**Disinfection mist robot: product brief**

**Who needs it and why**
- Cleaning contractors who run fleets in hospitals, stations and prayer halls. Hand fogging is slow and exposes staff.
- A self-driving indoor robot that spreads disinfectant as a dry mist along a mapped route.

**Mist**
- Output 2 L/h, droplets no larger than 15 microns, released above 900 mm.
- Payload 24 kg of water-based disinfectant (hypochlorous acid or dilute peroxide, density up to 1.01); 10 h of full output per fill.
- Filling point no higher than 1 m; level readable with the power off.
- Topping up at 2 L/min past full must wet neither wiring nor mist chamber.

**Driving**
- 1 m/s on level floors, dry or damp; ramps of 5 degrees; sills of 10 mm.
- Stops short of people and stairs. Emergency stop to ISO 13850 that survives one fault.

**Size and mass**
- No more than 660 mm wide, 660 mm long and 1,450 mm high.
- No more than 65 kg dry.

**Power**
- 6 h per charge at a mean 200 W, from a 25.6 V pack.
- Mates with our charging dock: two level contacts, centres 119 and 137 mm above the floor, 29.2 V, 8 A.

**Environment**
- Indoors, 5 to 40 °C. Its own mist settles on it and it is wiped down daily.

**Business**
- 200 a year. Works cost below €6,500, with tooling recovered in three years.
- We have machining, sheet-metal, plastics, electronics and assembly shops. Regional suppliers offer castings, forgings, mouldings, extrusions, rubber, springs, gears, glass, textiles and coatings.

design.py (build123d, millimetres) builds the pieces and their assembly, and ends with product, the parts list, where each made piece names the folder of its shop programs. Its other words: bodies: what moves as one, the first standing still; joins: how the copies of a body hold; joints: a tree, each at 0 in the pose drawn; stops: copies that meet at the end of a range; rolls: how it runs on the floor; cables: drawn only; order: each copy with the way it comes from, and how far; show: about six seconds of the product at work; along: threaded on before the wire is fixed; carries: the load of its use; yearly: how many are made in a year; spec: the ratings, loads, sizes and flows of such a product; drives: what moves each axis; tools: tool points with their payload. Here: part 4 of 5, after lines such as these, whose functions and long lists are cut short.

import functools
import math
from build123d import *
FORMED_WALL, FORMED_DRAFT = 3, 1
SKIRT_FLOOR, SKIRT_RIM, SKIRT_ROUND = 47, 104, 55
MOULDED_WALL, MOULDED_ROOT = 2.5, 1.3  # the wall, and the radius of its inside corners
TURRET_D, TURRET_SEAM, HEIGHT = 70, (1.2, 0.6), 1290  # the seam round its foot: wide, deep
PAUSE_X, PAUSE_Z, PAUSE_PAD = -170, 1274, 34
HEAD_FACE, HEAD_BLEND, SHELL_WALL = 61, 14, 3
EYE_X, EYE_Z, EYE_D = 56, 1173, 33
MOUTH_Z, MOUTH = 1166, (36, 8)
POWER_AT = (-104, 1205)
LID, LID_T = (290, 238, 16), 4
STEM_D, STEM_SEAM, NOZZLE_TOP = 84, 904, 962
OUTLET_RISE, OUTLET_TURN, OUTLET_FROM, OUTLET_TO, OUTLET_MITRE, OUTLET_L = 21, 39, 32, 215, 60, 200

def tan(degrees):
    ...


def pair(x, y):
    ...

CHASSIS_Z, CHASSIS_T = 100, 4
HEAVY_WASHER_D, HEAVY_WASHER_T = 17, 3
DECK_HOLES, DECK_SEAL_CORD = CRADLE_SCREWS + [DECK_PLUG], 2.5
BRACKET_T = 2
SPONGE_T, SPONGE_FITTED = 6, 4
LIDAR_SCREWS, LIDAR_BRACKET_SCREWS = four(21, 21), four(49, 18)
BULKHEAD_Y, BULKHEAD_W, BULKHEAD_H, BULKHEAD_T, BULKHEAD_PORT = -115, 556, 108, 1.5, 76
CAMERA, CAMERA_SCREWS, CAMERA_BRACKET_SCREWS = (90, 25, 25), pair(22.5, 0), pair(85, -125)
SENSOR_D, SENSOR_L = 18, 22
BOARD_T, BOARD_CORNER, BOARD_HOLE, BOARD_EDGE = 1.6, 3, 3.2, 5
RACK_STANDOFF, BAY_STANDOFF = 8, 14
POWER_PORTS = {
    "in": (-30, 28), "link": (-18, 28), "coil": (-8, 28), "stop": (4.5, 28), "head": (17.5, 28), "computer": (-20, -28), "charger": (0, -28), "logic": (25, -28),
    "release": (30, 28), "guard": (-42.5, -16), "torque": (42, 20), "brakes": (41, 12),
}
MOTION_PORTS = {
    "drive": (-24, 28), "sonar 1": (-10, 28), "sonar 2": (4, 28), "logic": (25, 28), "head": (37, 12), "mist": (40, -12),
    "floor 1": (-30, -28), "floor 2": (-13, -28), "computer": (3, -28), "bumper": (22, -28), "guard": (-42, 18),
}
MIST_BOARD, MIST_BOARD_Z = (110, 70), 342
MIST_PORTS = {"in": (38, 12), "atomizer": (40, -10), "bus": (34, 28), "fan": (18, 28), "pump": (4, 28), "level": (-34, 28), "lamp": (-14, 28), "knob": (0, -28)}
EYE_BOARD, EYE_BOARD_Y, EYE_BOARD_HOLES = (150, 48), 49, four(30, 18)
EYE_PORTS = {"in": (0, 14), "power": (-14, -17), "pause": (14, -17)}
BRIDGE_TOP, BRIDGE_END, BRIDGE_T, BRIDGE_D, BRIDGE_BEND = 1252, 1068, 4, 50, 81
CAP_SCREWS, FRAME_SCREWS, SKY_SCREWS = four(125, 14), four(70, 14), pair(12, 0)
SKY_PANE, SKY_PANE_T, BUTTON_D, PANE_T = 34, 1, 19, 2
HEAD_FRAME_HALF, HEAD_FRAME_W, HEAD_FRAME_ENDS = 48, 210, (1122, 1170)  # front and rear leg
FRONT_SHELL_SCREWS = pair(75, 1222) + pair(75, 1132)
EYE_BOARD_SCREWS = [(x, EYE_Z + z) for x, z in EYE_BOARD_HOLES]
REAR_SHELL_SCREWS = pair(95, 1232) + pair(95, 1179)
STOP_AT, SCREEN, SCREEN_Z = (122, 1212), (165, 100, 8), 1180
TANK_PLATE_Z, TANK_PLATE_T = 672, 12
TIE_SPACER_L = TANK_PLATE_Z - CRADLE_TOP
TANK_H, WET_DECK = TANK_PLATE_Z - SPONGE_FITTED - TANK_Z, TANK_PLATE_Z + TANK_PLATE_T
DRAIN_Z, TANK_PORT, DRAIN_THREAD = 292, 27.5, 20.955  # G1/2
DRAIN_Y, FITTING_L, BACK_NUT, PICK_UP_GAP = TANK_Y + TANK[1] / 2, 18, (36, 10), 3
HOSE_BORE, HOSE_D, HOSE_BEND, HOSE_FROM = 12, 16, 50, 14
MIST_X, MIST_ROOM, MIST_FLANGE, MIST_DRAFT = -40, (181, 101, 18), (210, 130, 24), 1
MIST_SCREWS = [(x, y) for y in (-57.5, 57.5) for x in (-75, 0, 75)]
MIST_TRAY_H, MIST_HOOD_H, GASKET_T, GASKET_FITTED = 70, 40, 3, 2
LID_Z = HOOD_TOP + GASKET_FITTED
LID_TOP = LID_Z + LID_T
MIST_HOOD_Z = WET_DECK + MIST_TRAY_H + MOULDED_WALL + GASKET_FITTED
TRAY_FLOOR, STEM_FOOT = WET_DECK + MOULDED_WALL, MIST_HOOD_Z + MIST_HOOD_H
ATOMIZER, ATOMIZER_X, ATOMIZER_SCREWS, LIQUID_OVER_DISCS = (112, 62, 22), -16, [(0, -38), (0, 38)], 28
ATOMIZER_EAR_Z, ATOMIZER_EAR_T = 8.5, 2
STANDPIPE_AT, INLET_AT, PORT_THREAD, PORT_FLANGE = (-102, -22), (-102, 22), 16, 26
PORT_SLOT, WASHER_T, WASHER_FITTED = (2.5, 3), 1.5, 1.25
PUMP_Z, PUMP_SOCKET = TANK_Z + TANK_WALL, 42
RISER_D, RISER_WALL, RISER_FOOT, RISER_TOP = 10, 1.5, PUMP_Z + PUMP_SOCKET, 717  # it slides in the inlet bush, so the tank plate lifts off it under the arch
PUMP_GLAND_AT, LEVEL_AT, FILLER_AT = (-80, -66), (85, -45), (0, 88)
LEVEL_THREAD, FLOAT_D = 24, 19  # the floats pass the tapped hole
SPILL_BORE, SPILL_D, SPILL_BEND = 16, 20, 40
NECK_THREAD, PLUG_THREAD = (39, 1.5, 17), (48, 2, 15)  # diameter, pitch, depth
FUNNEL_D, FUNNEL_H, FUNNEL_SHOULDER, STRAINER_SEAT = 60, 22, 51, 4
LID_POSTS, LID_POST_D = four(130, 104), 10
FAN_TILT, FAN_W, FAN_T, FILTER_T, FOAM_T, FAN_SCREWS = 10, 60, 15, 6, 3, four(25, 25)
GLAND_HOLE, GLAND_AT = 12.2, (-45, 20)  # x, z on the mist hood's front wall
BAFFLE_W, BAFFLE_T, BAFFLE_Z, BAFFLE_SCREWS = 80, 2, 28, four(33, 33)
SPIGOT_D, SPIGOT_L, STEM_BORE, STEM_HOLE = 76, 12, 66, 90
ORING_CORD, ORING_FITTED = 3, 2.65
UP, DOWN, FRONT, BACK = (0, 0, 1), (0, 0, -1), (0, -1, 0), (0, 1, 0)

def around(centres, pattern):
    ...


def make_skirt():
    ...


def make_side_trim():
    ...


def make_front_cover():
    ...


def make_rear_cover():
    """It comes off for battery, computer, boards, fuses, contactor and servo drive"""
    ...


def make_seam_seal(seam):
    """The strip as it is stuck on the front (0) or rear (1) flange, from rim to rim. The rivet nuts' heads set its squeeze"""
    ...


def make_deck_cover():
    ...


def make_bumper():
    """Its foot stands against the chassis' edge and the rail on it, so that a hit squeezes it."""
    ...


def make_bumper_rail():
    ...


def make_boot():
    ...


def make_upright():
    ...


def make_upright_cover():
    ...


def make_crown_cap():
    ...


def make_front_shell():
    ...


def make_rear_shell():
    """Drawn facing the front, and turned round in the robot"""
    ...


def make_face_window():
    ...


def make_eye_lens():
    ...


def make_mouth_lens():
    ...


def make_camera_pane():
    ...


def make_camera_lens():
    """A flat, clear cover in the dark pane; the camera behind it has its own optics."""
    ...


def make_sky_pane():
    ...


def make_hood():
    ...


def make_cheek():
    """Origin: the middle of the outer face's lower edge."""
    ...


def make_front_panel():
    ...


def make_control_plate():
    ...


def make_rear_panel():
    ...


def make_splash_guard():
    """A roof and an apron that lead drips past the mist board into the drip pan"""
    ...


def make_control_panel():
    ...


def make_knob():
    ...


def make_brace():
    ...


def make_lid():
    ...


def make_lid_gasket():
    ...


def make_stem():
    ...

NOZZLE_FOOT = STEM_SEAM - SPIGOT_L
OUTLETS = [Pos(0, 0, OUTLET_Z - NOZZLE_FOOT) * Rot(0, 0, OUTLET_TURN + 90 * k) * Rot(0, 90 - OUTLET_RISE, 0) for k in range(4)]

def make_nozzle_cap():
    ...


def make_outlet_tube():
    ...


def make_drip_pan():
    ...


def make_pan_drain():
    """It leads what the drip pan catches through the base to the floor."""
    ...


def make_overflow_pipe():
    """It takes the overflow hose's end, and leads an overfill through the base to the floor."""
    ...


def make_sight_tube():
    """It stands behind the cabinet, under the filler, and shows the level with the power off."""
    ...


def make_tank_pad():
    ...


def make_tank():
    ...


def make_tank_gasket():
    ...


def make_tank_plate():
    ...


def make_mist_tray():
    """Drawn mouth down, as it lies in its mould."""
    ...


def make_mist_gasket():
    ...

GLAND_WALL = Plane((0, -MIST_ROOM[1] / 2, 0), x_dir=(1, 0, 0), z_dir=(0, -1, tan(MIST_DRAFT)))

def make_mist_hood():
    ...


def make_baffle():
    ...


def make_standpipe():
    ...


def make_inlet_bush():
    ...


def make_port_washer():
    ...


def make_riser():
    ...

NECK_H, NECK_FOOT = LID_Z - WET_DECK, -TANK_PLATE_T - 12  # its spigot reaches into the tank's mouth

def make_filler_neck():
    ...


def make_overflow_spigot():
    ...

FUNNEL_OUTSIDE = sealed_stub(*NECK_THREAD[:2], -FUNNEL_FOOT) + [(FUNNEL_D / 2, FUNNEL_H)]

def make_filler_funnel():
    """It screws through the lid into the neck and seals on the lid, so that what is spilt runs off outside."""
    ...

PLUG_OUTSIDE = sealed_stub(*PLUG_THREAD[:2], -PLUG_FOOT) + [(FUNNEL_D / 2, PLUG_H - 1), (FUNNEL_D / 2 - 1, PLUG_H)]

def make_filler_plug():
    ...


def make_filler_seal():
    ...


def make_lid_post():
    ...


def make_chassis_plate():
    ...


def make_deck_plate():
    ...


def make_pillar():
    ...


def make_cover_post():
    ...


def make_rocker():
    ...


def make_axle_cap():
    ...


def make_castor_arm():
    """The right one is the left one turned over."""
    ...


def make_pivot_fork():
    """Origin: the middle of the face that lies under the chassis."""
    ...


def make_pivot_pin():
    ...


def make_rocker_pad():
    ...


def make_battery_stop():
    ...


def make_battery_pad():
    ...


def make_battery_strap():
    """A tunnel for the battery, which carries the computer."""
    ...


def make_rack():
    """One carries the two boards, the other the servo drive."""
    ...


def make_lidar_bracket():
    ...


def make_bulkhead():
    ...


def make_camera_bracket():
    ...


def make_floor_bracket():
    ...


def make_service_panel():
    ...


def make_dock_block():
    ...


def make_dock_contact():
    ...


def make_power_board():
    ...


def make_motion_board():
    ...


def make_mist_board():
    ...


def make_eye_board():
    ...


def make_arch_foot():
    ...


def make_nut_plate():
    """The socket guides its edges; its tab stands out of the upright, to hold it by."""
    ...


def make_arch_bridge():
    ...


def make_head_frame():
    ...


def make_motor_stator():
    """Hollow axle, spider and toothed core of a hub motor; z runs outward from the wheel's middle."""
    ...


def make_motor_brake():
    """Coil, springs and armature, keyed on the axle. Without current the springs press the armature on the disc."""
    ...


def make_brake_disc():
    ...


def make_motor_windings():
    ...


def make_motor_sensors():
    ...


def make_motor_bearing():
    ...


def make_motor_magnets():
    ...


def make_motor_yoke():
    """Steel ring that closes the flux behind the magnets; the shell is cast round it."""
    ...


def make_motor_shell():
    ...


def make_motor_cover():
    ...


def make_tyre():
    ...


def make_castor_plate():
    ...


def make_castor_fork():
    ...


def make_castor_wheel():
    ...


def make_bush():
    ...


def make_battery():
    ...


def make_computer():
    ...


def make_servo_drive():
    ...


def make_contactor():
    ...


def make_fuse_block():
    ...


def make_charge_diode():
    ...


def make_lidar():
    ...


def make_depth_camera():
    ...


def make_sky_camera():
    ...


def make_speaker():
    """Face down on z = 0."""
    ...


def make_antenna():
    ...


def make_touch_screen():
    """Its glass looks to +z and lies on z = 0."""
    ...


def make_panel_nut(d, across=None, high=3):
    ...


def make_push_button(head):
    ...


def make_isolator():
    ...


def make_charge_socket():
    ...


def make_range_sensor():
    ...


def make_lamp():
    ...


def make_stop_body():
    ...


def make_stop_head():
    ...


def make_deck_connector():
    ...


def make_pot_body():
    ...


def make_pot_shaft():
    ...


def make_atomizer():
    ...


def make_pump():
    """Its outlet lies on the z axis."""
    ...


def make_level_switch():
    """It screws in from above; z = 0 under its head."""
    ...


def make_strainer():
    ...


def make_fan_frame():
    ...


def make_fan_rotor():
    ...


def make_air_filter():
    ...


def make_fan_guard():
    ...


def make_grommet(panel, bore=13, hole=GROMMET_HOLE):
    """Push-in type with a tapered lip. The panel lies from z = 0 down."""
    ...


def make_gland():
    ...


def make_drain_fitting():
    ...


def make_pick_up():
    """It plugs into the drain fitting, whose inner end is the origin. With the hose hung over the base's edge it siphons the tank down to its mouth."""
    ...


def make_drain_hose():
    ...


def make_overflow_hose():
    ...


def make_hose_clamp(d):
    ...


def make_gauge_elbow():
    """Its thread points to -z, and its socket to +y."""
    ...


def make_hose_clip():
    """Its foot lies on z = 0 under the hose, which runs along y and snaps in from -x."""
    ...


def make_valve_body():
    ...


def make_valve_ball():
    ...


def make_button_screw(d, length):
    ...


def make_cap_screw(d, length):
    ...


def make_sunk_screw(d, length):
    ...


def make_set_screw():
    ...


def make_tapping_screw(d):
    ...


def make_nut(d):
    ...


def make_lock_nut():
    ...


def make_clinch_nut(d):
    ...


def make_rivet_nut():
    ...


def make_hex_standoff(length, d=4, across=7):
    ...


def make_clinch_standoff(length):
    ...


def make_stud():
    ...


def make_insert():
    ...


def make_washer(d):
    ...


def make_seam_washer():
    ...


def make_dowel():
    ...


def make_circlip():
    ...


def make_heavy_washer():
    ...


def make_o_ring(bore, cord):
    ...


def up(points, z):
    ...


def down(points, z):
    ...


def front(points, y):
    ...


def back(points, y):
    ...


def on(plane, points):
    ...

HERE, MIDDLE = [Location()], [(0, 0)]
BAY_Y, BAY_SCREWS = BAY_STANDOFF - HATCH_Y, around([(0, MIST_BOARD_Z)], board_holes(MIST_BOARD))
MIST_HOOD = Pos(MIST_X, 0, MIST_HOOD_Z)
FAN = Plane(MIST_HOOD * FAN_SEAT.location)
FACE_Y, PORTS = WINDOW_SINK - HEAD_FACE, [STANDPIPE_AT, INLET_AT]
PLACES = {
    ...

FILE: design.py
    "Plug seal": up([FILLER_AT], LID_TOP + FUNNEL_H + GASKET_FITTED - GASKET_T),
    "Level switch": up([LEVEL_AT], WET_DECK),
    "Pump gland": up([PUMP_GLAND_AT], WET_DECK),
    "Mist standoff": up(around([(MIST_X, 0)], MIST_SCREWS), WET_DECK),
    "Mist tray": down([(MIST_X, 0)], WET_DECK + MIST_TRAY_H + MOULDED_WALL),
    "Port washer": up(PORTS, TRAY_FLOOR),
    "Standpipe": up([STANDPIPE_AT], TRAY_FLOOR + WASHER_FITTED),
    "Inlet bush": up([INLET_AT], TRAY_FLOOR + WASHER_FITTED),
    "Riser": up([INLET_AT], RISER_FOOT),
    "Pump": up([INLET_AT], PUMP_Z),
    "Atomizer": up([(ATOMIZER_X, 0)], TRAY_FLOOR),
    "Atomizer screw": up(around([(ATOMIZER_X, 0)], ATOMIZER_SCREWS), TRAY_FLOOR + ATOMIZER_EAR_Z + ATOMIZER_EAR_T),
    "Mist gasket": up([(MIST_X, 0)], MIST_HOOD_Z - GASKET_FITTED),
    "Mist hood": [MIST_HOOD],
    "Mist hood screw": up(around([(MIST_X, 0)], MIST_SCREWS), MIST_HOOD_Z + MOULDED_WALL),
    "Atomizer gland": [MIST_HOOD * place for place in on(GLAND_WALL, [GLAND_AT])],
    "Atomizer gland nut": [MIST_HOOD * place for place in on(GLAND_WALL.offset(-MOULDED_WALL), [GLAND_AT])],
    "Baffle": up(MIDDLE, MIST_HOOD_Z + BAFFLE_Z - BAFFLE_T),
    "Baffle screw": down(BAFFLE_SCREWS, MIST_HOOD_Z + BAFFLE_Z - BAFFLE_T),
    "Fan frame": [FAN.location],
    "Fan rotor": [FAN.location],
    "Fan guard": on(FAN.offset(FAN_T), MIDDLE),
    "Air filter": on(FAN.offset(FAN_T + 1), MIDDLE),
    "Fan screw": on(FAN.offset(FAN_T + FILTER_T), FAN_SCREWS),
    "Fan nut": on(-FAN.offset(-MOULDED_WALL), FAN_SCREWS),
    "Stem": up(MIDDLE, STEM_FOOT),
    "Stem seal": up(MIDDLE, STEM_FOOT + SPIGOT_L / 2) + up(MIDDLE, NOZZLE_FOOT + SPIGOT_L / 2),
    "Hood": HERE,
    "Lid gasket": up(MIDDLE, LID_Z - GASKET_T),
    "Lid": up(MIDDLE, LID_Z),
    "Stem grommet": up(MIDDLE, LID_TOP),
    "Lid screw": up(LID_POSTS, LID_TOP),
    "Nozzle cap": up(MIDDLE, NOZZLE_FOOT),
    "Outlet tube": [Pos(0, 0, NOZZLE_FOOT) * outlet * Pos(0, 0, OUTLET_FROM) for outlet in OUTLETS],
    "Sky camera": up(MIDDLE, BRIDGE_TOP),
    "Sky camera screw": down(SKY_SCREWS, BRIDGE_TOP - BRIDGE_T),
    "Crown cap": HERE,
    "Cap insert": down(CAP_SCREWS, BRIDGE_TOP),
    "Cap screw": down(CAP_SCREWS, BRIDGE_TOP - BRIDGE_T),
    "Sky pane": up(MIDDLE, HEIGHT - SKY_PANE_T),
    "Pause button": up([(PAUSE_X, 0)], PAUSE_Z),
    "Pause button nut": up([(PAUSE_X, 0)], PAUSE_Z - MOULDED_WALL),
    "Head frame": HERE,
    "Head frame nut": front(REAR_SHELL_SCREWS, HEAD_FRAME_HALF - BRACKET_T),
    "Head frame screw": down(FRAME_SCREWS, BRIDGE_TOP - BRIDGE_T - BRACKET_T),
    "Front shell": HERE,
    "Shell insert": back(FRONT_SHELL_SCREWS, -HEAD_FRAME_HALF),
    "Front shell screw": back(FRONT_SHELL_SCREWS, BRACKET_T - HEAD_FRAME_HALF),
    "Face window": front([(0, EYE_Z)], FACE_Y),
    "Eye lens": front(pair(EYE_X, EYE_Z), FACE_Y),
    "Mouth lens": front([(0, MOUTH_Z)], FACE_Y),
    "Eye board": front([(0, EYE_Z)], BOARD_T - EYE_BOARD_Y),
    "Eye board screw": back(EYE_BOARD_SCREWS, BOARD_T - EYE_BOARD_Y),
    "Power button": front([POWER_AT], FACE_Y - PANE_T),
    "Power button nut": front([POWER_AT], SHELL_WALL - HEAD_FACE),
    "Rear shell": [Rot(0, 0, 180)],
    "Rear shell screw": back(REAR_SHELL_SCREWS, HEAD_FACE),
    "Touch screen": back([(0, SCREEN_Z)], HEAD_FACE - SHELL_WALL),
    "Stop button": back([STOP_AT], HEAD_FACE),
    "Stop button head": back([STOP_AT], HEAD_FACE),
    "Stop button nut": back([STOP_AT], HEAD_FACE - SHELL_WALL),
}


def placed(name, piece):
    return [place * piece for place in PLACES[name]]


if __name__ == "__main__":
    assembly = Compound(children=[
        *placed("Chassis plate", make_chassis_plate()),  # Chassis plate
        *placed("Motor grommet", make_grommet(CHASSIS_T)),  # Motor grommet
        *placed("Castor plate", make_castor_plate()),  # Castor plate
        *placed("Castor fork", make_castor_fork()),  # Castor fork
        *placed("Castor wheel", make_castor_wheel()),  # Castor wheel
        *placed("Chassis nut", make_clinch_nut(6)),  # Chassis nut
        *placed("Front castor bolt", make_button_screw(6, 10)),  # Front castor bolt
        *placed("Rear castor bolt", make_button_screw(6, 12)),  # Rear castor bolt
        *placed("Motor stator", make_motor_stator()),  # Motor stator
        *placed("Motor windings", make_motor_windings()),  # Motor windings
        *placed("Motor sensors", make_motor_sensors()),  # Motor sensors
        *placed("Motor brake", make_motor_brake()),  # Motor brake
        *placed("Brake disc", make_brake_disc()),  # Brake disc
        *placed("Motor magnets", make_motor_magnets()),  # Motor magnets
        *placed("Motor yoke", make_motor_yoke()),  # Motor yoke
        *placed("Motor shell", make_motor_shell()),  # Motor shell
        *placed("Motor cover", make_motor_cover()),  # Motor cover
        *placed("Tyre", make_tyre()),  # Tyre
        *placed("Motor bearing", make_motor_bearing()),  # Motor bearing
        *placed("Rocker", make_rocker()),  # Rocker
        *placed("Axle cap", make_axle_cap()),  # Axle cap
        *placed("Axle cap screw", make_cap_screw(6, 20)),  # Axle cap screw
        *placed("Castor arm", make_castor_arm()),  # Castor arm
        *placed("Arm screw", make_cap_screw(6, 20)),  # Arm screw
        *placed("Pivot bush", make_bush()),  # Pivot bush
        *placed("Pivot pin", make_pivot_pin()),  # Pivot pin
        *placed("Pivot circlip", make_circlip()),  # Pivot circlip
        *placed("Pivot fork", make_pivot_fork()),  # Pivot fork
        *placed("Fork dowel", make_dowel()),  # Fork dowel
        *placed("Fork screw", make_cap_screw(6, 45)),  # Fork screw
        *placed("Rocker pad", make_rocker_pad()),  # Rocker pad
        *placed("Battery strap", make_battery_strap()),  # Battery strap
        *placed("Strap screw", make_button_screw(4, 6)),  # Strap screw
        *placed("Battery", make_battery()),  # Battery
        *placed("Battery stop", make_battery_stop()),  # Battery stop
        *placed("Battery pad", make_battery_pad()),  # Battery pad
        *placed("Battery stop screw", make_button_screw(5, 8)),  # Battery stop screw
        *placed("Computer stud", make_stud()),  # Computer stud
        *placed("Computer", make_computer()),  # Computer
        *placed("Computer nut", make_lock_nut()),  # Computer nut
        *placed("Rack", make_rack()),  # Rack
        *placed("Rack screw", make_button_screw(4, 6)),  # Rack screw
        *placed("Rack standoff", make_clinch_standoff(RACK_STANDOFF)),  # Rack standoff
        *placed("Power board", make_power_board()),  # Power board
        *placed("Motion board", make_motion_board()),  # Motion board
        *placed("Board screw", make_button_screw(3, 6)),  # Board screw
        *placed("Drive nut", make_clinch_nut(4)),  # Drive nut
        *placed("Servo drive", make_servo_drive()),  # Servo drive
        *placed("Drive screw", make_button_screw(4, 8)),  # Drive screw
        *placed("Contactor", make_contactor()),  # Contactor
        *placed("Fuse block", make_fuse_block()),  # Fuse block
        *placed("Charge diode", make_charge_diode()),  # Charge diode
        *placed("Unit screw", make_button_screw(4, 8)),  # Unit screw
        *placed("Lidar bracket", make_lidar_bracket()),  # Lidar bracket
        *placed("Lidar", make_lidar()),  # Lidar
        *placed("Lidar screw", make_button_screw(3, 6)),  # Lidar screw
        *placed("Lidar bracket screw", make_button_screw(4, 6)),  # Lidar bracket screw
        *placed("Speaker", make_speaker()),  # Speaker
        *placed("Speaker screw", make_button_screw(3, 6)),  # Speaker screw
        *placed("Bulkhead", make_bulkhead()),  # Bulkhead
        *placed("Bulkhead grommet", make_grommet(BULKHEAD_T)),  # Bulkhead grommet
        *placed("Bulkhead screw", make_button_screw(4, 6)),  # Bulkhead screw
        *placed("Service panel", make_service_panel()),  # Service panel
        *placed("Service panel screw", make_button_screw(4, 6)),  # Service panel screw
        *placed("Isolator", make_isolator()),  # Isolator
        *placed("Isolator nut", make_panel_nut(22)),  # Isolator nut
        *placed("Release button", make_push_button(22)),  # Release button
        *placed("Release button nut", make_panel_nut(BUTTON_D)),  # Release button nut
        *placed("Charge socket", make_charge_socket()),  # Charge socket
        *placed("Charge socket nut", make_panel_nut(20)),  # Charge socket nut
        *placed("Sonar", make_range_sensor()),  # Sonar
        *placed("Sonar nut", make_panel_nut(SENSOR_D)),  # Sonar nut
        *placed("Dock block", make_dock_block()),  # Dock block
        *placed("Dock block screw", make_button_screw(4, 12)),  # Dock block screw
        *placed("Dock contact", make_dock_contact()),  # Dock contact
        *placed("Contact screw", make_sunk_screw(3, 25)),  # Contact screw
        *placed("Contact nut", make_nut(3)),  # Contact nut
        *placed("Pillar", make_pillar()),  # Pillar
        *placed("Cover post", make_cover_post()),  # Cover post
        *placed("Pillar screw", make_button_screw(6, 16)),  # Pillar screw
        *placed("Deck plate", make_deck_plate()),  # Deck plate
        *placed("Deck plate screw", make_sunk_screw(6, 20)),  # Deck plate screw
        *placed("Arch foot", make_arch_foot()),  # Arch foot
        *placed("Sole screw", make_cap_screw(6, 20)),  # Sole screw
        *placed("Camera bracket", make_camera_bracket()),  # Camera bracket
        *placed("Camera bracket screw", make_button_screw(4, 8)),  # Camera bracket screw
        *placed("Depth camera", make_depth_camera()),  # Depth camera
        *placed("Camera screw", make_button_screw(3, 6)),  # Camera screw
        *placed("Floor bracket", make_floor_bracket()),  # Floor bracket
        *placed("Floor bracket screw", make_button_screw(4, 8)),  # Floor bracket screw
        *placed("Floor sensor", make_range_sensor()),  # Floor sensor
        *placed("Floor sensor nut", make_panel_nut(SENSOR_D)),  # Floor sensor nut
        *placed("Deck connector", make_deck_connector()),  # Deck connector
        *placed("Deck seal", make_o_ring(HEAVY_WASHER_D, DECK_SEAL_CORD)),  # Deck seal
        *placed("Deck cover", make_deck_cover()),  # Deck cover
        *placed("Front seal", make_seam_seal(0)),  # Front seal
        *placed("Rear seal", make_seam_seal(1)),  # Rear seal
        *placed("Seam nut", make_rivet_nut()),  # Seam nut
        *placed("Seam washer", make_seam_washer()),  # Seam washer
        *placed("Seam screw", make_button_screw(5, 16)),  # Seam screw
        *placed("Front cover", make_front_cover()),  # Front cover
        *placed("Rear cover", make_rear_cover()),  # Rear cover
        *placed("Rear cover washer", make_washer(4)),  # Rear cover washer
        *placed("Rear cover screw", make_button_screw(4, 12)),  # Rear cover screw
        *placed("Camera pane", make_camera_pane()),  # Camera pane
        *placed("Camera lens", make_camera_lens()),  # Camera lens
        *placed("Antenna", make_antenna()),  # Antenna
        *placed("Boot", make_boot()),  # Boot
        *placed("Skirt standoff", make_hex_standoff(CHASSIS_Z - SKIRT_FLOOR - FORMED_WALL)),  # Skirt standoff
        *placed("Skirt", make_skirt()),  # Skirt
        *placed("Skirt screw", make_button_screw(4, 10)),  # Skirt screw
        *placed("Side trim", make_side_trim()),  # Side trim
        *placed("Trim screw", make_tapping_screw(2.9)),  # Trim screw
        *placed("Bumper", make_bumper()),  # Bumper
        *placed("Bumper rail", make_bumper_rail()),  # Bumper rail
        *placed("Rail screw", make_button_screw(4, 12)),  # Rail screw
        *placed("Cradle spacer", make_heavy_washer()),  # Cradle spacer
        *placed("Cheek", make_cheek()),  # Cheek
        *placed("Front stud", make_stud()),  # Front stud
        *placed("Rear stud", make_stud()),  # Rear stud
        *placed("Tie nut", make_clinch_nut(6)),  # Tie nut
        *placed("Front panel", make_front_panel()),  # Front panel
        *placed("Rear panel", make_rear_panel()),  # Rear panel
        *placed("Splash guard", make_splash_guard()),  # Splash guard
        *placed("Guard nut", make_lock_nut()),  # Guard nut
        *placed("Front panel nut", make_lock_nut()),  # Front panel nut
        *placed("Rear panel nut", make_lock_nut()),  # Rear panel nut
        *placed("Cradle screw", make_button_screw(6, 12)),  # Cradle screw
        *placed("Hatch nut", make_clinch_nut(4)),  # Hatch nut
        *placed("Hatch screw", make_button_screw(4, 8)),  # Hatch screw
        *placed("Control plate", make_control_plate()),  # Control plate
        *placed("Control panel", make_control_panel()),  # Control panel
        *placed("Potentiometer", make_pot_body()),  # Potentiometer
        *placed("Potentiometer shaft", make_pot_shaft()),  # Potentiometer shaft
        *placed("Potentiometer nut", make_panel_nut(7)),  # Potentiometer nut
        *placed("Knob", make_knob()),  # Knob
        *placed("Knob screw", make_set_screw()),  # Knob screw
        *placed("Lamp", make_lamp()),  # Lamp
        *placed("Lamp nut", make_panel_nut(8)),  # Lamp nut
        *placed("Bay standoff", make_clinch_standoff(BAY_STANDOFF)),  # Bay standoff
        *placed("Mist board", make_mist_board()),  # Mist board
        *placed("Mist board screw", make_button_screw(3, 6)),  # Mist board screw
        *placed("Upright", make_upright()),  # Upright
        *placed("Foot screw", make_button_screw(6, 16)),  # Foot screw
        *placed("Brace", make_brace()),  # Brace
        *placed("Inner brace screw", make_button_screw(5, 12)),  # Inner brace screw
        *placed("Outer brace screw", make_button_screw(5, 12)),  # Outer brace screw
        *placed("Nut plate", make_nut_plate()),  # Nut plate
        *placed("Keeper screw", make_cap_screw(4, 10)),  # Keeper screw
        *placed("Arch bridge", make_arch_bridge()),  # Arch bridge
        *placed("Bridge screw", make_button_screw(5, 16)),  # Bridge screw
        *placed("Upright cover", make_upright_cover()),  # Upright cover
        *placed("Drip pan", make_drip_pan()),  # Drip pan
        *placed("Pan drain", make_pan_drain()),  # Pan drain
        *placed("Tank pad", make_tank_pad()),  # Tank pad
        *placed("Tank", make_tank()),  # Tank
        *placed("Tank nut", make_rivet_nut()),  # Tank nut
        *placed("Drain fitting", make_drain_fitting()),  # Drain fitting
        *placed("Drain fitting nut", make_panel_nut(27, *BACK_NUT)),  # Drain fitting nut
        *placed("Drain valve", make_valve_body()),  # Drain valve
        *placed("Drain valve ball", make_valve_ball()),  # Drain valve ball
        *placed("Pick-up", make_pick_up()),  # Pick-up
        *placed("Drain hose", make_drain_hose()),  # Drain hose
        *placed("Hose clamp", make_hose_clamp(HOSE_D)),  # Hose clamp
        *placed("Gauge fitting", make_drain_fitting()),  # Gauge fitting
        *placed("Gauge fitting nut", make_panel_nut(27, *BACK_NUT)),  # Gauge fitting nut
        *placed("Gauge elbow", make_gauge_elbow()),  # Gauge elbow
        *placed("Sight tube", make_sight_tube()),  # Sight tube
        *placed("Overflow spigot", make_overflow_spigot()),  # Overflow spigot
        *placed("Overflow clamp", make_hose_clamp(SPILL_D)),  # Overflow clamp
        *placed("Overflow hose", make_overflow_hose()),  # Overflow hose
        *placed("Overflow pipe", make_overflow_pipe()),  # Overflow pipe
        *placed("Hose clip", make_hose_clip()),  # Hose clip
        *placed("Hose clip nut", make_clinch_nut(4)),  # Hose clip nut
        *placed("Hose clip screw", make_button_screw(4, 8)),  # Hose clip screw
        *placed("Tank gasket", make_tank_gasket()),  # Tank gasket
        *placed("Tie spacer", make_hex_standoff(TIE_SPACER_L, 6, 10)),  # Tie spacer
        *placed("Tank plate", make_tank_plate()),  # Tank plate
        *placed("Tank screw", make_sunk_screw(5, 30)),  # Tank screw
        *placed("Tie washer", make_washer(6)),  # Tie washer
        *placed("Tie bolt", make_cap_screw(6, 25)),  # Tie bolt
        *placed("Lid post", make_lid_post()),  # Lid post
        *placed("Lid post screw", make_sunk_screw(4, 20)),  # Lid post screw
        *placed("Filler neck", make_filler_neck()),  # Filler neck
        *placed("Filler funnel", make_filler_funnel()),  # Filler funnel
        *placed("Funnel seal", make_filler_seal()),  # Funnel seal
        *placed("Strainer", make_strainer()),  # Strainer
        *placed("Filler plug", make_filler_plug()),  # Filler plug
        *placed("Plug seal", make_filler_seal()),  # Plug seal
        *placed("Level switch", make_level_switch()),  # Level switch
        *placed("Pump gland", make_gland()),  # Pump gland
        *placed("Mist standoff", make_hex_standoff(MIST_TRAY_H)),  # Mist standoff
        *placed("Mist tray", make_mist_tray()),  # Mist tray
        *placed("Port washer", make_port_washer()),  # Port washer
        *placed("Standpipe", make_standpipe()),  # Standpipe
        *placed("Inlet bush", make_inlet_bush()),  # Inlet bush
        *placed("Riser", make_riser()),  # Riser
        *placed("Pump", make_pump()),  # Pump
        *placed("Atomizer", make_atomizer()),  # Atomizer
        *placed("Atomizer screw", make_tapping_screw(3.5)),  # Atomizer screw
        *placed("Mist gasket", make_mist_gasket()),  # Mist gasket
        *placed("Mist hood", make_mist_hood()),  # Mist hood
        *placed("Mist hood screw", make_button_screw(4, 16)),  # Mist hood screw
        *placed("Atomizer gland", make_gland()),  # Atomizer gland
        *placed("Atomizer gland nut", make_panel_nut(12)),  # Atomizer gland nut
        *placed("Baffle", make_baffle()),  # Baffle
        *placed("Baffle screw", make_tapping_screw(3.5)),  # Baffle screw
        *placed("Fan frame", make_fan_frame()),  # Fan frame
        *placed("Fan rotor", make_fan_rotor()),  # Fan rotor
        *placed("Fan guard", make_fan_guard()),  # Fan guard
        *placed("Air filter", make_air_filter()),  # Air filter
        *placed("Fan screw", make_button_screw(4, 30)),  # Fan screw
        *placed("Fan nut", make_lock_nut()),  # Fan nut
        *placed("Stem", make_stem()),  # Stem
        *placed("Stem seal", make_o_ring(70, ORING_CORD)),  # Stem seal
        *placed("Hood", make_hood()),  # Hood
        *placed("Lid gasket", make_lid_gasket()),  # Lid gasket
        *placed("Lid", make_lid()),  # Lid
        *placed("Stem grommet", make_grommet(LID_T, STEM_D - 0.8, STEM_HOLE)),  # Stem grommet
        *placed("Lid screw", make_sunk_screw(4, 12)),  # Lid screw
        *placed("Nozzle cap", make_nozzle_cap()),  # Nozzle cap
        *placed("Outlet tube", make_outlet_tube()),  # Outlet tube
        *placed("Sky camera", make_sky_camera()),  # Sky camera
        *placed("Sky camera screw", make_button_screw(3, 8)),  # Sky camera screw
        *placed("Crown cap", make_crown_cap()),  # Crown cap
        *placed("Cap insert", make_insert()),  # Cap insert
        *placed("Cap screw", make_button_screw(4, 12)),  # Cap screw
        *placed("Sky pane", make_sky_pane()),  # Sky pane
        *placed("Pause button", make_push_button(28)),  # Pause button
        *placed("Pause button nut", make_panel_nut(BUTTON_D)),  # Pause button nut
        *placed("Head frame", make_head_frame()),  # Head frame
        *placed("Head frame nut", make_clinch_nut(4)),  # Head frame nut
        *placed("Head frame screw", make_button_screw(4, 6)),  # Head frame screw
        *placed("Front shell", make_front_shell()),  # Front shell
        *placed("Shell insert", make_insert()),  # Shell insert
        *placed("Front shell screw", make_button_screw(4, 10)),  # Front shell screw
        *placed("Face window", make_face_window()),  # Face window
        *placed("Eye lens", make_eye_lens()),  # Eye lens
        *placed("Mouth lens", make_mouth_lens()),  # Mouth lens
        *placed("Eye board", make_eye_board()),  # Eye board
        *placed("Eye board screw", make_tapping_screw(2.9)),  # Eye board screw
        *placed("Power button", make_push_button(22)),  # Power button
        *placed("Power button nut", make_panel_nut(BUTTON_D)),  # Power button nut
        *placed("Rear shell", make_rear_shell()),  # Rear shell
        *placed("Rear shell screw", make_button_screw(4, 20)),  # Rear shell screw
        *placed("Touch screen", make_touch_screen()),  # Touch screen
        *placed("Stop button", make_stop_body()),  # Stop button
        *placed("Stop button head", make_stop_head()),  # Stop button head
        *placed("Stop button nut", make_panel_nut(16)),  # Stop button nut
    ])


# ---------------------------------------------------------------- the product


def copies(*names):
    return [f"{name}-{k + 1}" for name in names for k in range(len(PLACES[name]))]


def side(k, *names):
    """The copies on the robot's right (k = 0, toward -x) or left (k = 1)."""
    return [copy for name in names for half in [len(PLACES[name]) // 2] for copy in copies(name)[k * half : (k + 1) * half]]


def made(material, finish, *names, **more):
    return {name: {"folder": name.lower().replace(" ", "_"), "material": material, "finish": finish, **more} for name in names}


def standard(size, *names, **more):
    return {name: {"bought": size, **more} for name in names}


def unit(name, material, finish, grams, *threads):
    return {"bought": name, "material": material, "finish": finish, "grams": grams, **({"threads": list(threads)} if threads else {})}


def thread(male, d, pitch, start, end, at=(0, 0)):
    return {"male": male, "d": d, "pitch": pitch, "from": [*at, start], "to": [*at, end]}


def stub_thread(sizes, outside):
    return thread(True, *sizes[:2], outside[2][1], outside[0][1])


def mouth_thread(sizes, top):
    return thread(False, *sizes[:2], top, top - sizes[2])


def with_nut(piece, name, material, finish, grams, d, pitch, end=-14):
    return {piece: unit(name, material, finish, grams, thread(True, d, pitch, 0, end)), f"{piece} nut": unit(name, "brass", "nickel", round(d / 6, 1), thread(False, d, pitch, 0, -3))}


def joined(how, these, those):
    """Each copy of these with the one piece or copy those, or with its copies in turn."""
    these, those = copies(these), copies(those) if those in PLACES else [those]
    return [[copy, those[k * len(those) // len(these)], how] for k, copy in enumerate(these)]


def put(what, way=None, travel=40):
    step = {"put": what if isinstance(what, list) else copies(what) if what in PLACES else [what]}
    return {**step, "from": [round(v, 6) for v in way], "travel": travel} if way else step


def aside(name, steps, way, travel):
    return [{"group": name, "steps": steps}, put("@" + name, way, travel)]


def axis_of(copy):
    name, _, number = copy.rpartition("-")
    return Plane(PLACES[name][int(number) - 1]).z_dir


def driven(what, travel=40, sense=1):
    """Steps that bring copies in along their own z axes, one step for each direction."""
    ways = {}
    for copy in what if isinstance(what, list) else copies(what):
        ways.setdefault(tuple(round(sense * v, 6) + 0.0 for v in axis_of(copy)), []).append(copy)
    return [put(found, way, travel) for way, found in ways.items()]


def castor(k):
    return put([f"Castor {part}-{k + 1}" for part in ("plate", "fork", "wheel")], DOWN)


def through_panel(*names):
    return [step for name in names for step in driven(name, 45) + driven(f"{name} nut", 40, -1)]


def cable(d, *corners, finish="black rubber", start="frame"):
    """A cable along straight runs, bent round each corner at a radius of three and a half diameters."""
    corners = [Vector(c) for c in corners]
    ways = [(b - a).normalized() for a, b in zip(corners, corners[1:])]
    points = [(corners[0], ways[0])]
    for corner, before, after in zip(corners[1:], ways, ways[1:]):
        lead = 3.5 * d * tan(before.get_angle(after) / 2)
        points += [(corner - before * lead, before), (corner + after * lead, after)]
    points.append((corners[-1], ways[-1]))
    points = points[:1] + [b for a, b in zip(points, points[1:]) if (b[0] - a[0]).dot(b[1]) > 1]
    return {"d": d, "finish": finish, "through": [[start if k < 2 else "frame", [round(v, 1) for v in at], [round(v, 3) for v in way]] for k, (at, way) in enumerate(points)]}


def rack_socket(board, ports, name):
    """The mouth of a socket on the rack and the corner behind it."""
    return [(PLACES[board][0] * Pos(*ports[name], z)).position for z in (BOARD_T + 1, 22)]


def power(name):
    return rack_socket("Power board", POWER_PORTS, name)


def motion(name):
    return rack_socket("Motion board", MOTION_PORTS, name)


def over_rack(x, z):
    """Up behind the rack and forward over its edge."""
    return [(x, 174, z), (x, 112, z)]


def mist(name):
    x, z = MIST_PORTS[name]
    return [(-x, y, MIST_BOARD_Z + z) for y in (BAY_Y + BOARD_T + 1, -117)]


def eye(name):
    x, z = EYE_PORTS[name]
    return [(x, y, EYE_Z + z) for y in (BOARD_T + 1 - EYE_BOARD_Y, -18)]


def duct(i, j, shift=0):
    """Up the front (j = -1) or rear duct of an upright and through the shoulder into the head."""
    return [(i * (x - shift), j * y, z) for x, y, z in ((215, 60, 226), (273, 38, 226), (256, 38, 1188), (215, 34, 1228), (150, 20, 1230))]


def bay(x, top):
    """Round the splash guard's end, through a drip loop over the pan, and up past the tank plate's front edge."""
    return [(107, -117, 335), (107, -110, 280), (138, -97, 280), (138, -118, 430), (x, -124, 560), (x, -124, top)]


GREY, WHITE = "#494953", "#f1f0f2"
HANDS = ("right", "left")
CASTOR_NAMES = [f"{end} {hand}" for end in ("front", "rear") for hand in HANDS]
MOTOR = "brushless hub servo motor 165 mm, 24 V 160 W, 8 N m, Hall sensors, 1400-line encoder and spring-applied brake 6 N m, 0.4 A"
CASTOR = "quiet apparatus swivel castor 75 x 25, 100 high, trail 24, plate 77 x 67, rated 75 kg"
FAN_NAME, VALVE_NAME = "axial fan 60 x 60 x 15 with brushless motor, 24 V 2 W, IP68", "mini ball valve G1/2 with elbow hose tail 12, PP, FKM seats"
STOP, POT_NAME = "latching emergency stop button M16, mushroom 30, two break contacts", "sealed rotary potentiometer 10k linear, 300 degrees, 6 mm D shaft, bush M7"
STATOR_SIDE, ROTOR_SIDE = ("Motor stator", "Motor windings", "Motor sensors", "Motor bearing", "Motor brake"), ("Motor shell", "Motor yoke", "Motor magnets", "Motor cover", "Brake disc", "Tyre")
STAINLESS = {"material": "stainless steel 316", "finish": "stainless steel"}
PORT_THREADS = [thread(True, PORT_THREAD, 1.5, -3, -15)]

PIECES = {
    **made("ABS V0", f"{GREY} plastic", "Skirt", "Deck cover", "Front cover", "Rear cover"),
    **made("ABS", f"{GREY} plastic", "Boot", "Front shell", "Rear shell", "Drip pan", "Pan drain", "Overflow pipe"),
    **made("ABS", f"{WHITE} plastic", "Side trim", "Crown cap"),
    **made("HDPE", f"{WHITE} plastic", "Hood"),
    **made("HDPE", "#dfe6e4 plastic", "Tank"),
    **made("PP", "#4c4b52 plastic", "Lid"),
    **made("PP", "#4c4b52 plastic", "Filler plug", threads=[stub_thread(PLUG_THREAD, PLUG_OUTSIDE)]),
    **made("PP", "#4c4b52 plastic", "Filler funnel", threads=[stub_thread(NECK_THREAD, FUNNEL_OUTSIDE), mouth_thread(PLUG_THREAD, FUNNEL_H)]),

    **made("PP", "#c9cdd0 plastic", "Filler neck", threads=[mouth_thread(NECK_THREAD, NECK_H)]),
    **made("PP", "#c9cdd0 plastic", "Mist tray", "Mist hood", "Baffle", "Overflow spigot"),
    **made("PP", "#c9cdd0 plastic", "Tank plate", threads=[thread(False, PORT_THREAD, 1.5, TANK_PLATE_T, 0, at) for at in PORTS]),
    **made("PVC", f"{WHITE} plastic", "Stem", "Nozzle cap", "Outlet tube"),
    **made("PVC", "grey plastic", "Standpipe", "Inlet bush", threads=PORT_THREADS),
    **made("PVC", "grey plastic", "Riser"),
    **made("PVC", "clear", "Sight tube"),
    **made("acrylic", "#1d1d20 plastic", "Face window", "Camera pane", "Control panel"),
    **made("acrylic", "#e6f0ff plastic", "Eye lens", "Mouth lens"),
    **made("acrylic", "clear", "Sky pane", "Camera lens"),
    **made("acetal (POM)", "black plastic", "Dock block"),
    **made("copper", "nickel", "Dock contact"),
    **made("aluminium 6063-T6", f"{GREY} paint", "Upright"),
    **made("aluminium 6063-T6", f"{WHITE} paint", "Upright cover"),
    **made("aluminium 6061-T6", "#3a3a41 paint", "Brace"),
    **made("aluminium 6061-T6", "aluminium", "Rocker", "Pivot fork", "Arch foot", "Deck plate", "Cover post", "Lid post", "Knob"),
    **made("aluminium 6061-T6", "black anodised aluminium", "Pillar", "Castor arm", "Bumper rail"),
    **made("aluminium 5052-H32", "#dcd9dc paint", "Front panel", "Rear panel"),
    **made("aluminium 5052-H32", "black paint", "Bulkhead", "Service panel", "Control plate"),
    **made("aluminium 5052-H32", "aluminium", "Battery strap", "Rack", "Lidar bracket", "Camera bracket", "Floor bracket", "Splash guard", "Head frame"),
    **made("steel DC01", "#414149 paint", "Cheek"),
    **made("steel DC01", "zinc steel", "Battery stop"),
    **made("mild steel S235", "black paint", "Chassis plate"),
    **made("mild steel S235", "zinc steel", "Axle cap", "Nut plate", "Arch bridge"),
    **made("stainless steel 303", "stainless steel", "Pivot pin"),
    **made("rubber EPDM", "black rubber", "Tank pad", "Rocker pad"),
    **made("foam", "dark grey foam", "Air filter", "Battery pad", "Tank gasket", "Mist gasket", "Lid gasket"),  # the filter is open-celled, the others are closed-cell EPDM
    **made("foam", "dark grey foam", "Plug seal", "Funnel seal", folder="filler_seal"),
    **made("FR4", "green", "Power board", "Motion board", "Mist board", "Eye board"),
    "Motor stator": unit(MOTOR, "steel", "steel", 1090),
    "Motor brake": unit(MOTOR, "steel", "zinc steel", 620),
    "Brake disc": unit(MOTOR, "steel", "steel", 60),
    "Motor windings": unit(MOTOR, "copper", "copper", 420),
    "Motor sensors": unit(MOTOR, "FR4", "green", 12),
    "Motor bearing": unit(MOTOR, "bearing steel", "steel", 39),
    "Motor shell": unit(MOTOR, "aluminium", "black paint", 316),
    "Motor yoke": unit(MOTOR, "steel", "steel", 244),
    "Motor magnets": unit(MOTOR, "neodymium", "nickel", 170),
    "Motor cover": unit(MOTOR, "aluminium", "black paint", 130),
    "Tyre": unit(MOTOR, "TPU", "black rubber", 360),
    "Castor plate": unit(CASTOR, "zinc steel", "zinc steel", 153),
    "Castor fork": unit(CASTOR, "zinc steel", "zinc steel", 194),
    "Castor wheel": unit(CASTOR, "rubber", "black rubber", 87),
    "Battery": unit("lithium iron phosphate battery pack 25.6 V 50 Ah, with protection board, 60 A fuse, thermistor, XT90 socket and folding handle", "ABS", "#27476e plastic", 9800),
    "Computer": unit("fanless navigation computer, four cores, 12 V 15 W, with wireless and audio amplifier", "aluminium", "black paint", 380),
    "Servo drive": unit("dual hub servo drive 24 V, 2 x 15 A, 30 A peak, CAN, with safe torque off and forward limit inputs", "aluminium", "black paint", 430),
    "Contactor": unit("DC contactor 50 A, coil 24 V 2 W", "PBT", "black plastic", 130),
    "Fuse block": unit("blade fuse block, four separate circuits and a negative bar, 32 V: fuses 40 A, 10 A, 10 A, 5 A", "PBT", "black plastic", 90),
    "Charge diode": unit("dual Schottky blocking diode, SOT-227 with insulated base, 45 V 2 x 60 A", "PBT", "black plastic", 27),
    "Lidar": unit("2D lidar scanner 5 V 2 W, range 20 m", "PC", "black plastic", 105, *[thread(False, 3, 0.5, 0, 6, at) for at in LIDAR_SCREWS]),
    "Depth camera": unit("stereo depth camera 90 x 25 x 25, USB 5 V 2 W", "aluminium", "dark grey paint", 72, *[thread(False, 3, 0.5, 0, 6, at) for at in CAMERA_SCREWS]),
    "Sky camera": unit("infrared marker camera, USB 5 V 1 W", "aluminium", "black paint", 40, *[thread(False, 3, 0.5, 0, 6, at) for at in SKY_SCREWS]),
    "Speaker": unit("voice loudspeaker, square frame 52, 4 ohm 5 W", "zinc steel", "black paint", 106),
    "Antenna": unit("self-adhesive antenna 2.4 and 5 GHz", "FR4", "black plastic", 3),
    "Touch screen": unit("7 inch touch screen 12 V 4 W with bonding frame", "glass", "#15181f plastic", 260),
    "Bumper": unit("hollow safety switch edge, 12 wide on its self-adhesive foot and 20 tall, switches at 2 mm with 10 mm of overtravel, 8k2 end resistor", "rubber EPDM", f"{GREY} rubber", 120),
    **{name: unit("self-adhesive soft closed-cell EPDM sponge strip 16 x 6, punched for the rivet nuts", "foam", "dark grey foam", 10) for name in ("Front seal", "Rear seal")},
    "Deck connector": unit("sealed bulkhead connector M16, 6 poles 10 A, with keyed plug", "PA6", "black plastic", 35, thread(True, 16, 1.5, 0, -10)),
    "Atomizer": unit("submersible ultrasonic atomizer, eight 20 mm discs, 1.7 MHz, 24 V 130 W, 2 L/h, with dry-run level switch", "stainless steel 316", "stainless steel", 480),
    "Pump": unit("submersible brushless pump 24 V 3 W, 60 L/h at 0.5 m, 10 mm push-in coupling", "PVC", "black plastic", 95),
    "Level switch": unit("twin reed float switch, stem 400, floats 19, fitted from outside, M24 with sealing washer", "PP", "white plastic", 45, thread(True, LEVEL_THREAD, 1.5, 0, -TANK_PLATE_T)),
    "Port washer": unit("flat sealing washer FKM, 16.3 x 26 x 1.5", "rubber FKM", "black rubber", 0.8),
    "Strainer": unit("filler strainer basket 32 x 70", "PP", "white plastic", 8),
    "Fan frame": unit(FAN_NAME, "PBT", "black plastic", 26),
    "Fan rotor": unit(FAN_NAME, "PBT", "dark grey plastic", 17),
    "Fan guard": unit("filter guard for a 60 mm fan", "PP", "black plastic", 8),
    "Drain valve": unit(VALVE_NAME, "PP", "grey plastic", 28, thread(True, DRAIN_THREAD, 1.814, 0, -10)),
    "Drain valve ball": unit(VALVE_NAME, "PP", "#2a62b8 plastic", 5),
    **{f"{name} fitting": unit("tank connector G1/2 with FKM seal", "PP", "grey plastic", 12, thread(True, 27, 2, 0, -FITTING_L), thread(False, DRAIN_THREAD, 1.814, 4, -10)) for name in ("Drain", "Gauge")},
    **{f"{name} fitting nut": unit("tank connector G1/2 with FKM seal", "PP", "grey plastic", 5, thread(False, 27, 2, 0, -BACK_NUT[1])) for name in ("Drain", "Gauge")},
    "Gauge elbow": unit("adaptor elbow G1/2 male to 16 mm solvent socket", "PVC", "grey plastic", 16, thread(True, DRAIN_THREAD, 1.814, 0, -10)),
    "Pick-up": unit("plug-in stem elbow 14 mm, bore 10", "PP", "grey plastic", 3.5),
    "Drain hose": unit("EPDM hose 12 x 16, 545 long", "rubber EPDM", "black rubber", 57),
    "Overflow hose": unit("EPDM hose 16 x 20 with a moulded bend, 585 long", "rubber EPDM", "black rubber", 79),
    "Overflow clamp": unit("stepless ear clamp 20 x 7, stainless", "stainless steel 304", "stainless steel", 3),
    "Hose clamp": unit("stepless ear clamp 16 x 7, stainless", "stainless steel 304", "stainless steel", 2.5),
    "Hose clip": unit("side-entry snap clip for a 16 mm hose, with a lug for M4", "PP", "black plastic", 2),
    **{name: unit("closed-end rivet nut M5 with a 4 mm spacer head, stainless", "stainless steel 316", "stainless steel", 4.5, thread(False, 5, 0.8, SPONGE_FITTED, -16)) for name in ("Tank nut", "Seam nut")},
    "Stem grommet": unit("pipe grommet for a 90 mm hole and an 84 mm pipe, 4 mm panel", "rubber EPDM", "black rubber", 14),
    "Bulkhead grommet": unit("cable grommet for a 20 mm hole, bore 13, 1.5 mm panel", "rubber", "black rubber", 1.9),
    "Motor grommet": unit("cable grommet for a 20 mm hole, bore 13, 4 mm panel", "rubber", "black rubber", 2.4),
    "Atomizer gland nut": unit("gland lock nut M12 x 1.5", "PA6", "black plastic", 0.3, thread(False, 12, 1.5, 0, -3)),
    "Cradle spacer": unit("heavy washer DIN 7349, 6.4 x 17 x 3", "steel", "zinc steel", 4.6),
    **with_nut("Isolator", "key isolator switch 22 mm, 32 V 50 A", "PA6", "black plastic", 60, 22, 1),
    **with_nut("Charge socket", "keyed charging socket M20, 2 pins, 32 V 10 A", "zinc", "nickel", 18, 20, 1),
    **with_nut("Sonar", "sealed ultrasonic range sensor M18, 5 V", "PBT", "black plastic", 14, SENSOR_D, 1),
    **with_nut("Floor sensor", "multi-zone time-of-flight range sensor M18, 5 V 0.3 W, I2C at 3.3 V with a set address", "PBT", "black plastic", 14, SENSOR_D, 1),
    **with_nut("Lamp", "panel LED lamp 8 mm, green, 24 V", "PC", "#b6e23a plastic", 3, 8, 0.75),
    **with_nut("Pause button", "panel push button 19 mm, momentary, 28 mm flat head, 5 A", "stainless steel 304", "#f3e9ec paint", 28, BUTTON_D, 1),
    **with_nut("Power button", "panel push button 19 mm, momentary, flush, 5 A, lit blue", "stainless steel 304", "#2b6f94 paint", 25, BUTTON_D, 1),
    **with_nut("Release button", "panel push button 19 mm, latching, flush, one changeover contact, 5 A", "stainless steel 304", "stainless steel", 25, BUTTON_D, 1),
    **with_nut("Stop button", STOP, "PA6", "yellow plastic", 10, 16, 1, -9.5),
    "Stop button head": unit(STOP, "PA6", "red plastic", 6),
    **with_nut("Potentiometer", POT_NAME, "zinc steel", "zinc steel", 6.5, 7, 0.75, 7),
    "Potentiometer shaft": unit(POT_NAME, "aluminium", "aluminium", 1.6),
    "Pivot bush": unit("flanged plain bush 12 x 14 x 12, flange 20, plastic", "filled pa6 with solid lubricant", "dark grey plastic", 0.94),
    "Pivot circlip": {**unit("shaft circlip DIN 471 12 x 1, groove 11.5 x 1.1", "spring steel", "blackened spring steel", 0.5), "flexible": True},  # pliers spread it
    **standard("ISO7380 M3x6", "Board screw", "Lidar screw", "Speaker screw", "Camera screw", "Mist board screw"),
    **standard("ISO7380 M3x8", "Sky camera screw"),
    **standard("ISO7380 M4x6", "Lidar bracket screw", "Bulkhead screw", "Service panel screw", "Head frame screw", "Strap screw", "Rack screw"),
    **standard("ISO7380 M4x8", "Unit screw", "Camera bracket screw", "Floor bracket screw", "Drive screw", "Hatch screw", "Hose clip screw"),
    **standard("ISO7380 M4x10", "Skirt screw", "Front shell screw"),
    **standard("ISO7380 M4x12", "Dock block screw", "Cap screw", "Rear cover screw", "Rail screw"),
    **standard("ISO7380 M4x20", "Rear shell screw"),
    **standard("ISO7380 M4x16", "Mist hood screw", **STAINLESS),
    **standard("ISO7380 M4x30", "Fan screw", **STAINLESS),
    **standard("ISO7380 M5x8", "Battery stop screw"),
    **standard("ISO7380 M5x12", "Inner brace screw", "Outer brace screw"),
    **standard("ISO7380 M5x16", "Bridge screw"),
    **standard("ISO7380 M5x16", "Seam screw", material="stainless steel 316", finish="blackened steel"),
    **standard("ISO7380 M6x10", "Front castor bolt"),
    **standard("ISO7380 M6x12", "Cradle screw", "Rear castor bolt"),
    **standard("ISO7380 M6x16", "Pillar screw", "Foot screw"),
    **standard("ISO4762 M4x10", "Keeper screw"),
    **standard("ISO4762 M6x20", "Axle cap screw", "Arm screw", "Sole screw"),
    **standard("ISO4762 M6x25", "Tie bolt", **STAINLESS),
    **standard("ISO4762 M6x45", "Fork screw"),
    **standard("ISO2338 5x10", "Fork dowel"),
    **standard("NYLON M5", "Seam washer", finish="black plastic"),
    **standard("ISO10642 M3x25", "Contact screw", **STAINLESS),
    **standard("ISO10642 M4x12", "Lid screw", **STAINLESS),
    **standard("ISO10642 M4x20", "Lid post screw", **STAINLESS),
    **standard("ISO10642 M5x30", "Tank screw", **STAINLESS),
    **standard("ISO10642 M6x20", "Deck plate screw"),
    **standard("ISO4026 M4x16", "Knob screw"),
    **standard("TAPPING 2.9x9.5", "Eye board screw", "Trim screw"),
    **standard("TAPPING 3.5x9.5", "Atomizer screw", "Baffle screw", **STAINLESS),
    **standard("ISO4032 M3", "Contact nut", **STAINLESS),
    **standard("ISO10511 M4", "Front panel nut", "Rear panel nut", "Guard nut", "Fan nut", "Computer nut", **STAINLESS),
    **standard("ISO7089 M6", "Tie washer", **STAINLESS),
    **standard("ISO7089 M4", "Rear cover washer"),
    **standard("CLINCH M4", "Head frame nut", "Hatch nut", "Drive nut", "Hose clip nut"),
    **standard("CLINCH M6", "Tie nut", "Chassis nut"),
    **standard("STUD M4x10", "Front stud", "Rear stud", finish="#414149 paint"),
    **standard("STUD M4x10", "Computer stud"),
    **standard("STANDOFF M3x8", "Rack standoff"),
    **standard("STANDOFF M3x14", "Bay standoff"),
    **standard("INSERT M4x8", "Cap insert", "Shell insert"),
    **standard("GLAND M12", "Pump gland", "Atomizer gland"),
    **standard("ORING 70x3", "Stem seal", material="rubber FKM"),
    **standard("ORING 17x2.5", "Deck seal", material="rubber FKM"),
    "Skirt standoff": unit("male-female hexagon standoff M4 x 50 + 8, 7 across flats, stainless", "stainless steel 303", "stainless steel", 17, thread(True, 4, 0.7, 0, -8), thread(False, 4, 0.7, 50, 40)),
    "Mist standoff": unit("male-female hexagon standoff M4 x 70 + 8, 7 across flats, stainless", "stainless steel 303", "stainless steel", 24, thread(True, 4, 0.7, 0, -8), thread(False, 4, 0.7, 70, 60)),
    "Tie spacer": unit("male-female hexagon standoff M6 x 75 + 12, 10 across flats, stainless", "stainless steel 303", "stainless steel", 50, thread(True, 6, 1, 0, -12), thread(False, 6, 1, TIE_SPACER_L, TIE_SPACER_L - 15)),
}

JOINS = [
    *[join for these, those in (
        ("Pivot bush", "Rocker"), ("Fork dowel", "Pivot fork"),
        ("Rack standoff", "Rack-1"), ("Drive nut", "Rack-2"), ("Computer stud", "Battery strap"),
        ("Bay standoff", "Control plate"), ("Front stud", "Cheek"), ("Rear stud", "Cheek"), ("Tie nut", "Cheek"),
        ("Head frame nut", "Head frame"), ("Cap insert", "Crown cap"), ("Shell insert", "Front shell"),  # the knurled inserts are melted in
        ("Chassis nut", "Chassis plate"), ("Hatch nut", "Front panel"), ("Hose clip nut", "Rear panel"),
        ("Pick-up", "Drain fitting"), ("Drain hose", "Drain valve"), ("Overflow hose", "Overflow spigot"), ("Plug seal", "Filler plug"), ("Funnel seal", "Filler funnel"),
        ("Air filter", "Fan guard"),
        ("Riser", "Pump"),  # held and sealed by the collet and O-ring of the pump's push-in coupling
    ) for join in joined("press", these, those)],
    *[join for these, those in (
        ("Touch screen", "Rear shell"),  # its frame is bedded in MS polymer adhesive, which holds on glass and on ABS
        ("Camera pane", "Front cover"), ("Antenna", "Deck cover"), ("Boot", "Deck cover"), ("Drip pan", "Deck cover"), ("Tank pad", "Drip pan"), ("Battery pad", "Battery stop"),
        ("Bumper", "Chassis plate"), ("Bumper", "Bumper rail"), ("Rocker pad", "Chassis plate"), ("Front seal", "Deck cover"), ("Rear seal", "Deck cover"),
        ("Overflow pipe", "Deck cover"), ("Sight tube", "Gauge elbow"), ("Control panel", "Control plate"), ("Sky pane", "Crown cap"), ("Face window", "Front shell"), ("Eye lens", "Front shell"), ("Mouth lens", "Front shell"),
        ("Outlet tube", "Nozzle cap"), ("Camera lens", "Camera pane"), ("Pan drain", "Drip pan"), ("Pan drain", "Deck cover"),  # PVC, acrylic and ABS are solvent-cemented
    ) for join in joined("glue", these, those)],
    ["Filler neck-1", "Tank plate-1", "weld"], ["Overflow spigot-1", "Filler neck-1", "weld"],  # hot air, PP rod
    *joined("crimp", "Tank nut", "Tank"), *joined("crimp", "Seam nut", "Deck cover"), *joined("crimp", "Hose clamp", "Drain hose"), *joined("crimp", "Overflow clamp", "Overflow hose"),
    *[[clip, tube, "snap"] for k, tube in enumerate(copies("Drain hose", "Sight tube")) for clip in side(k, "Hose clip")],
    ["Strainer-1", "Filler funnel-1", "rests"],
    ["Pump-1", "Tank-1", "rests"],
    ["Stem seal-2", "Stem-1", "press"],  # the O-ring's friction holds the nozzle cap, which a hand can turn or pull off
]
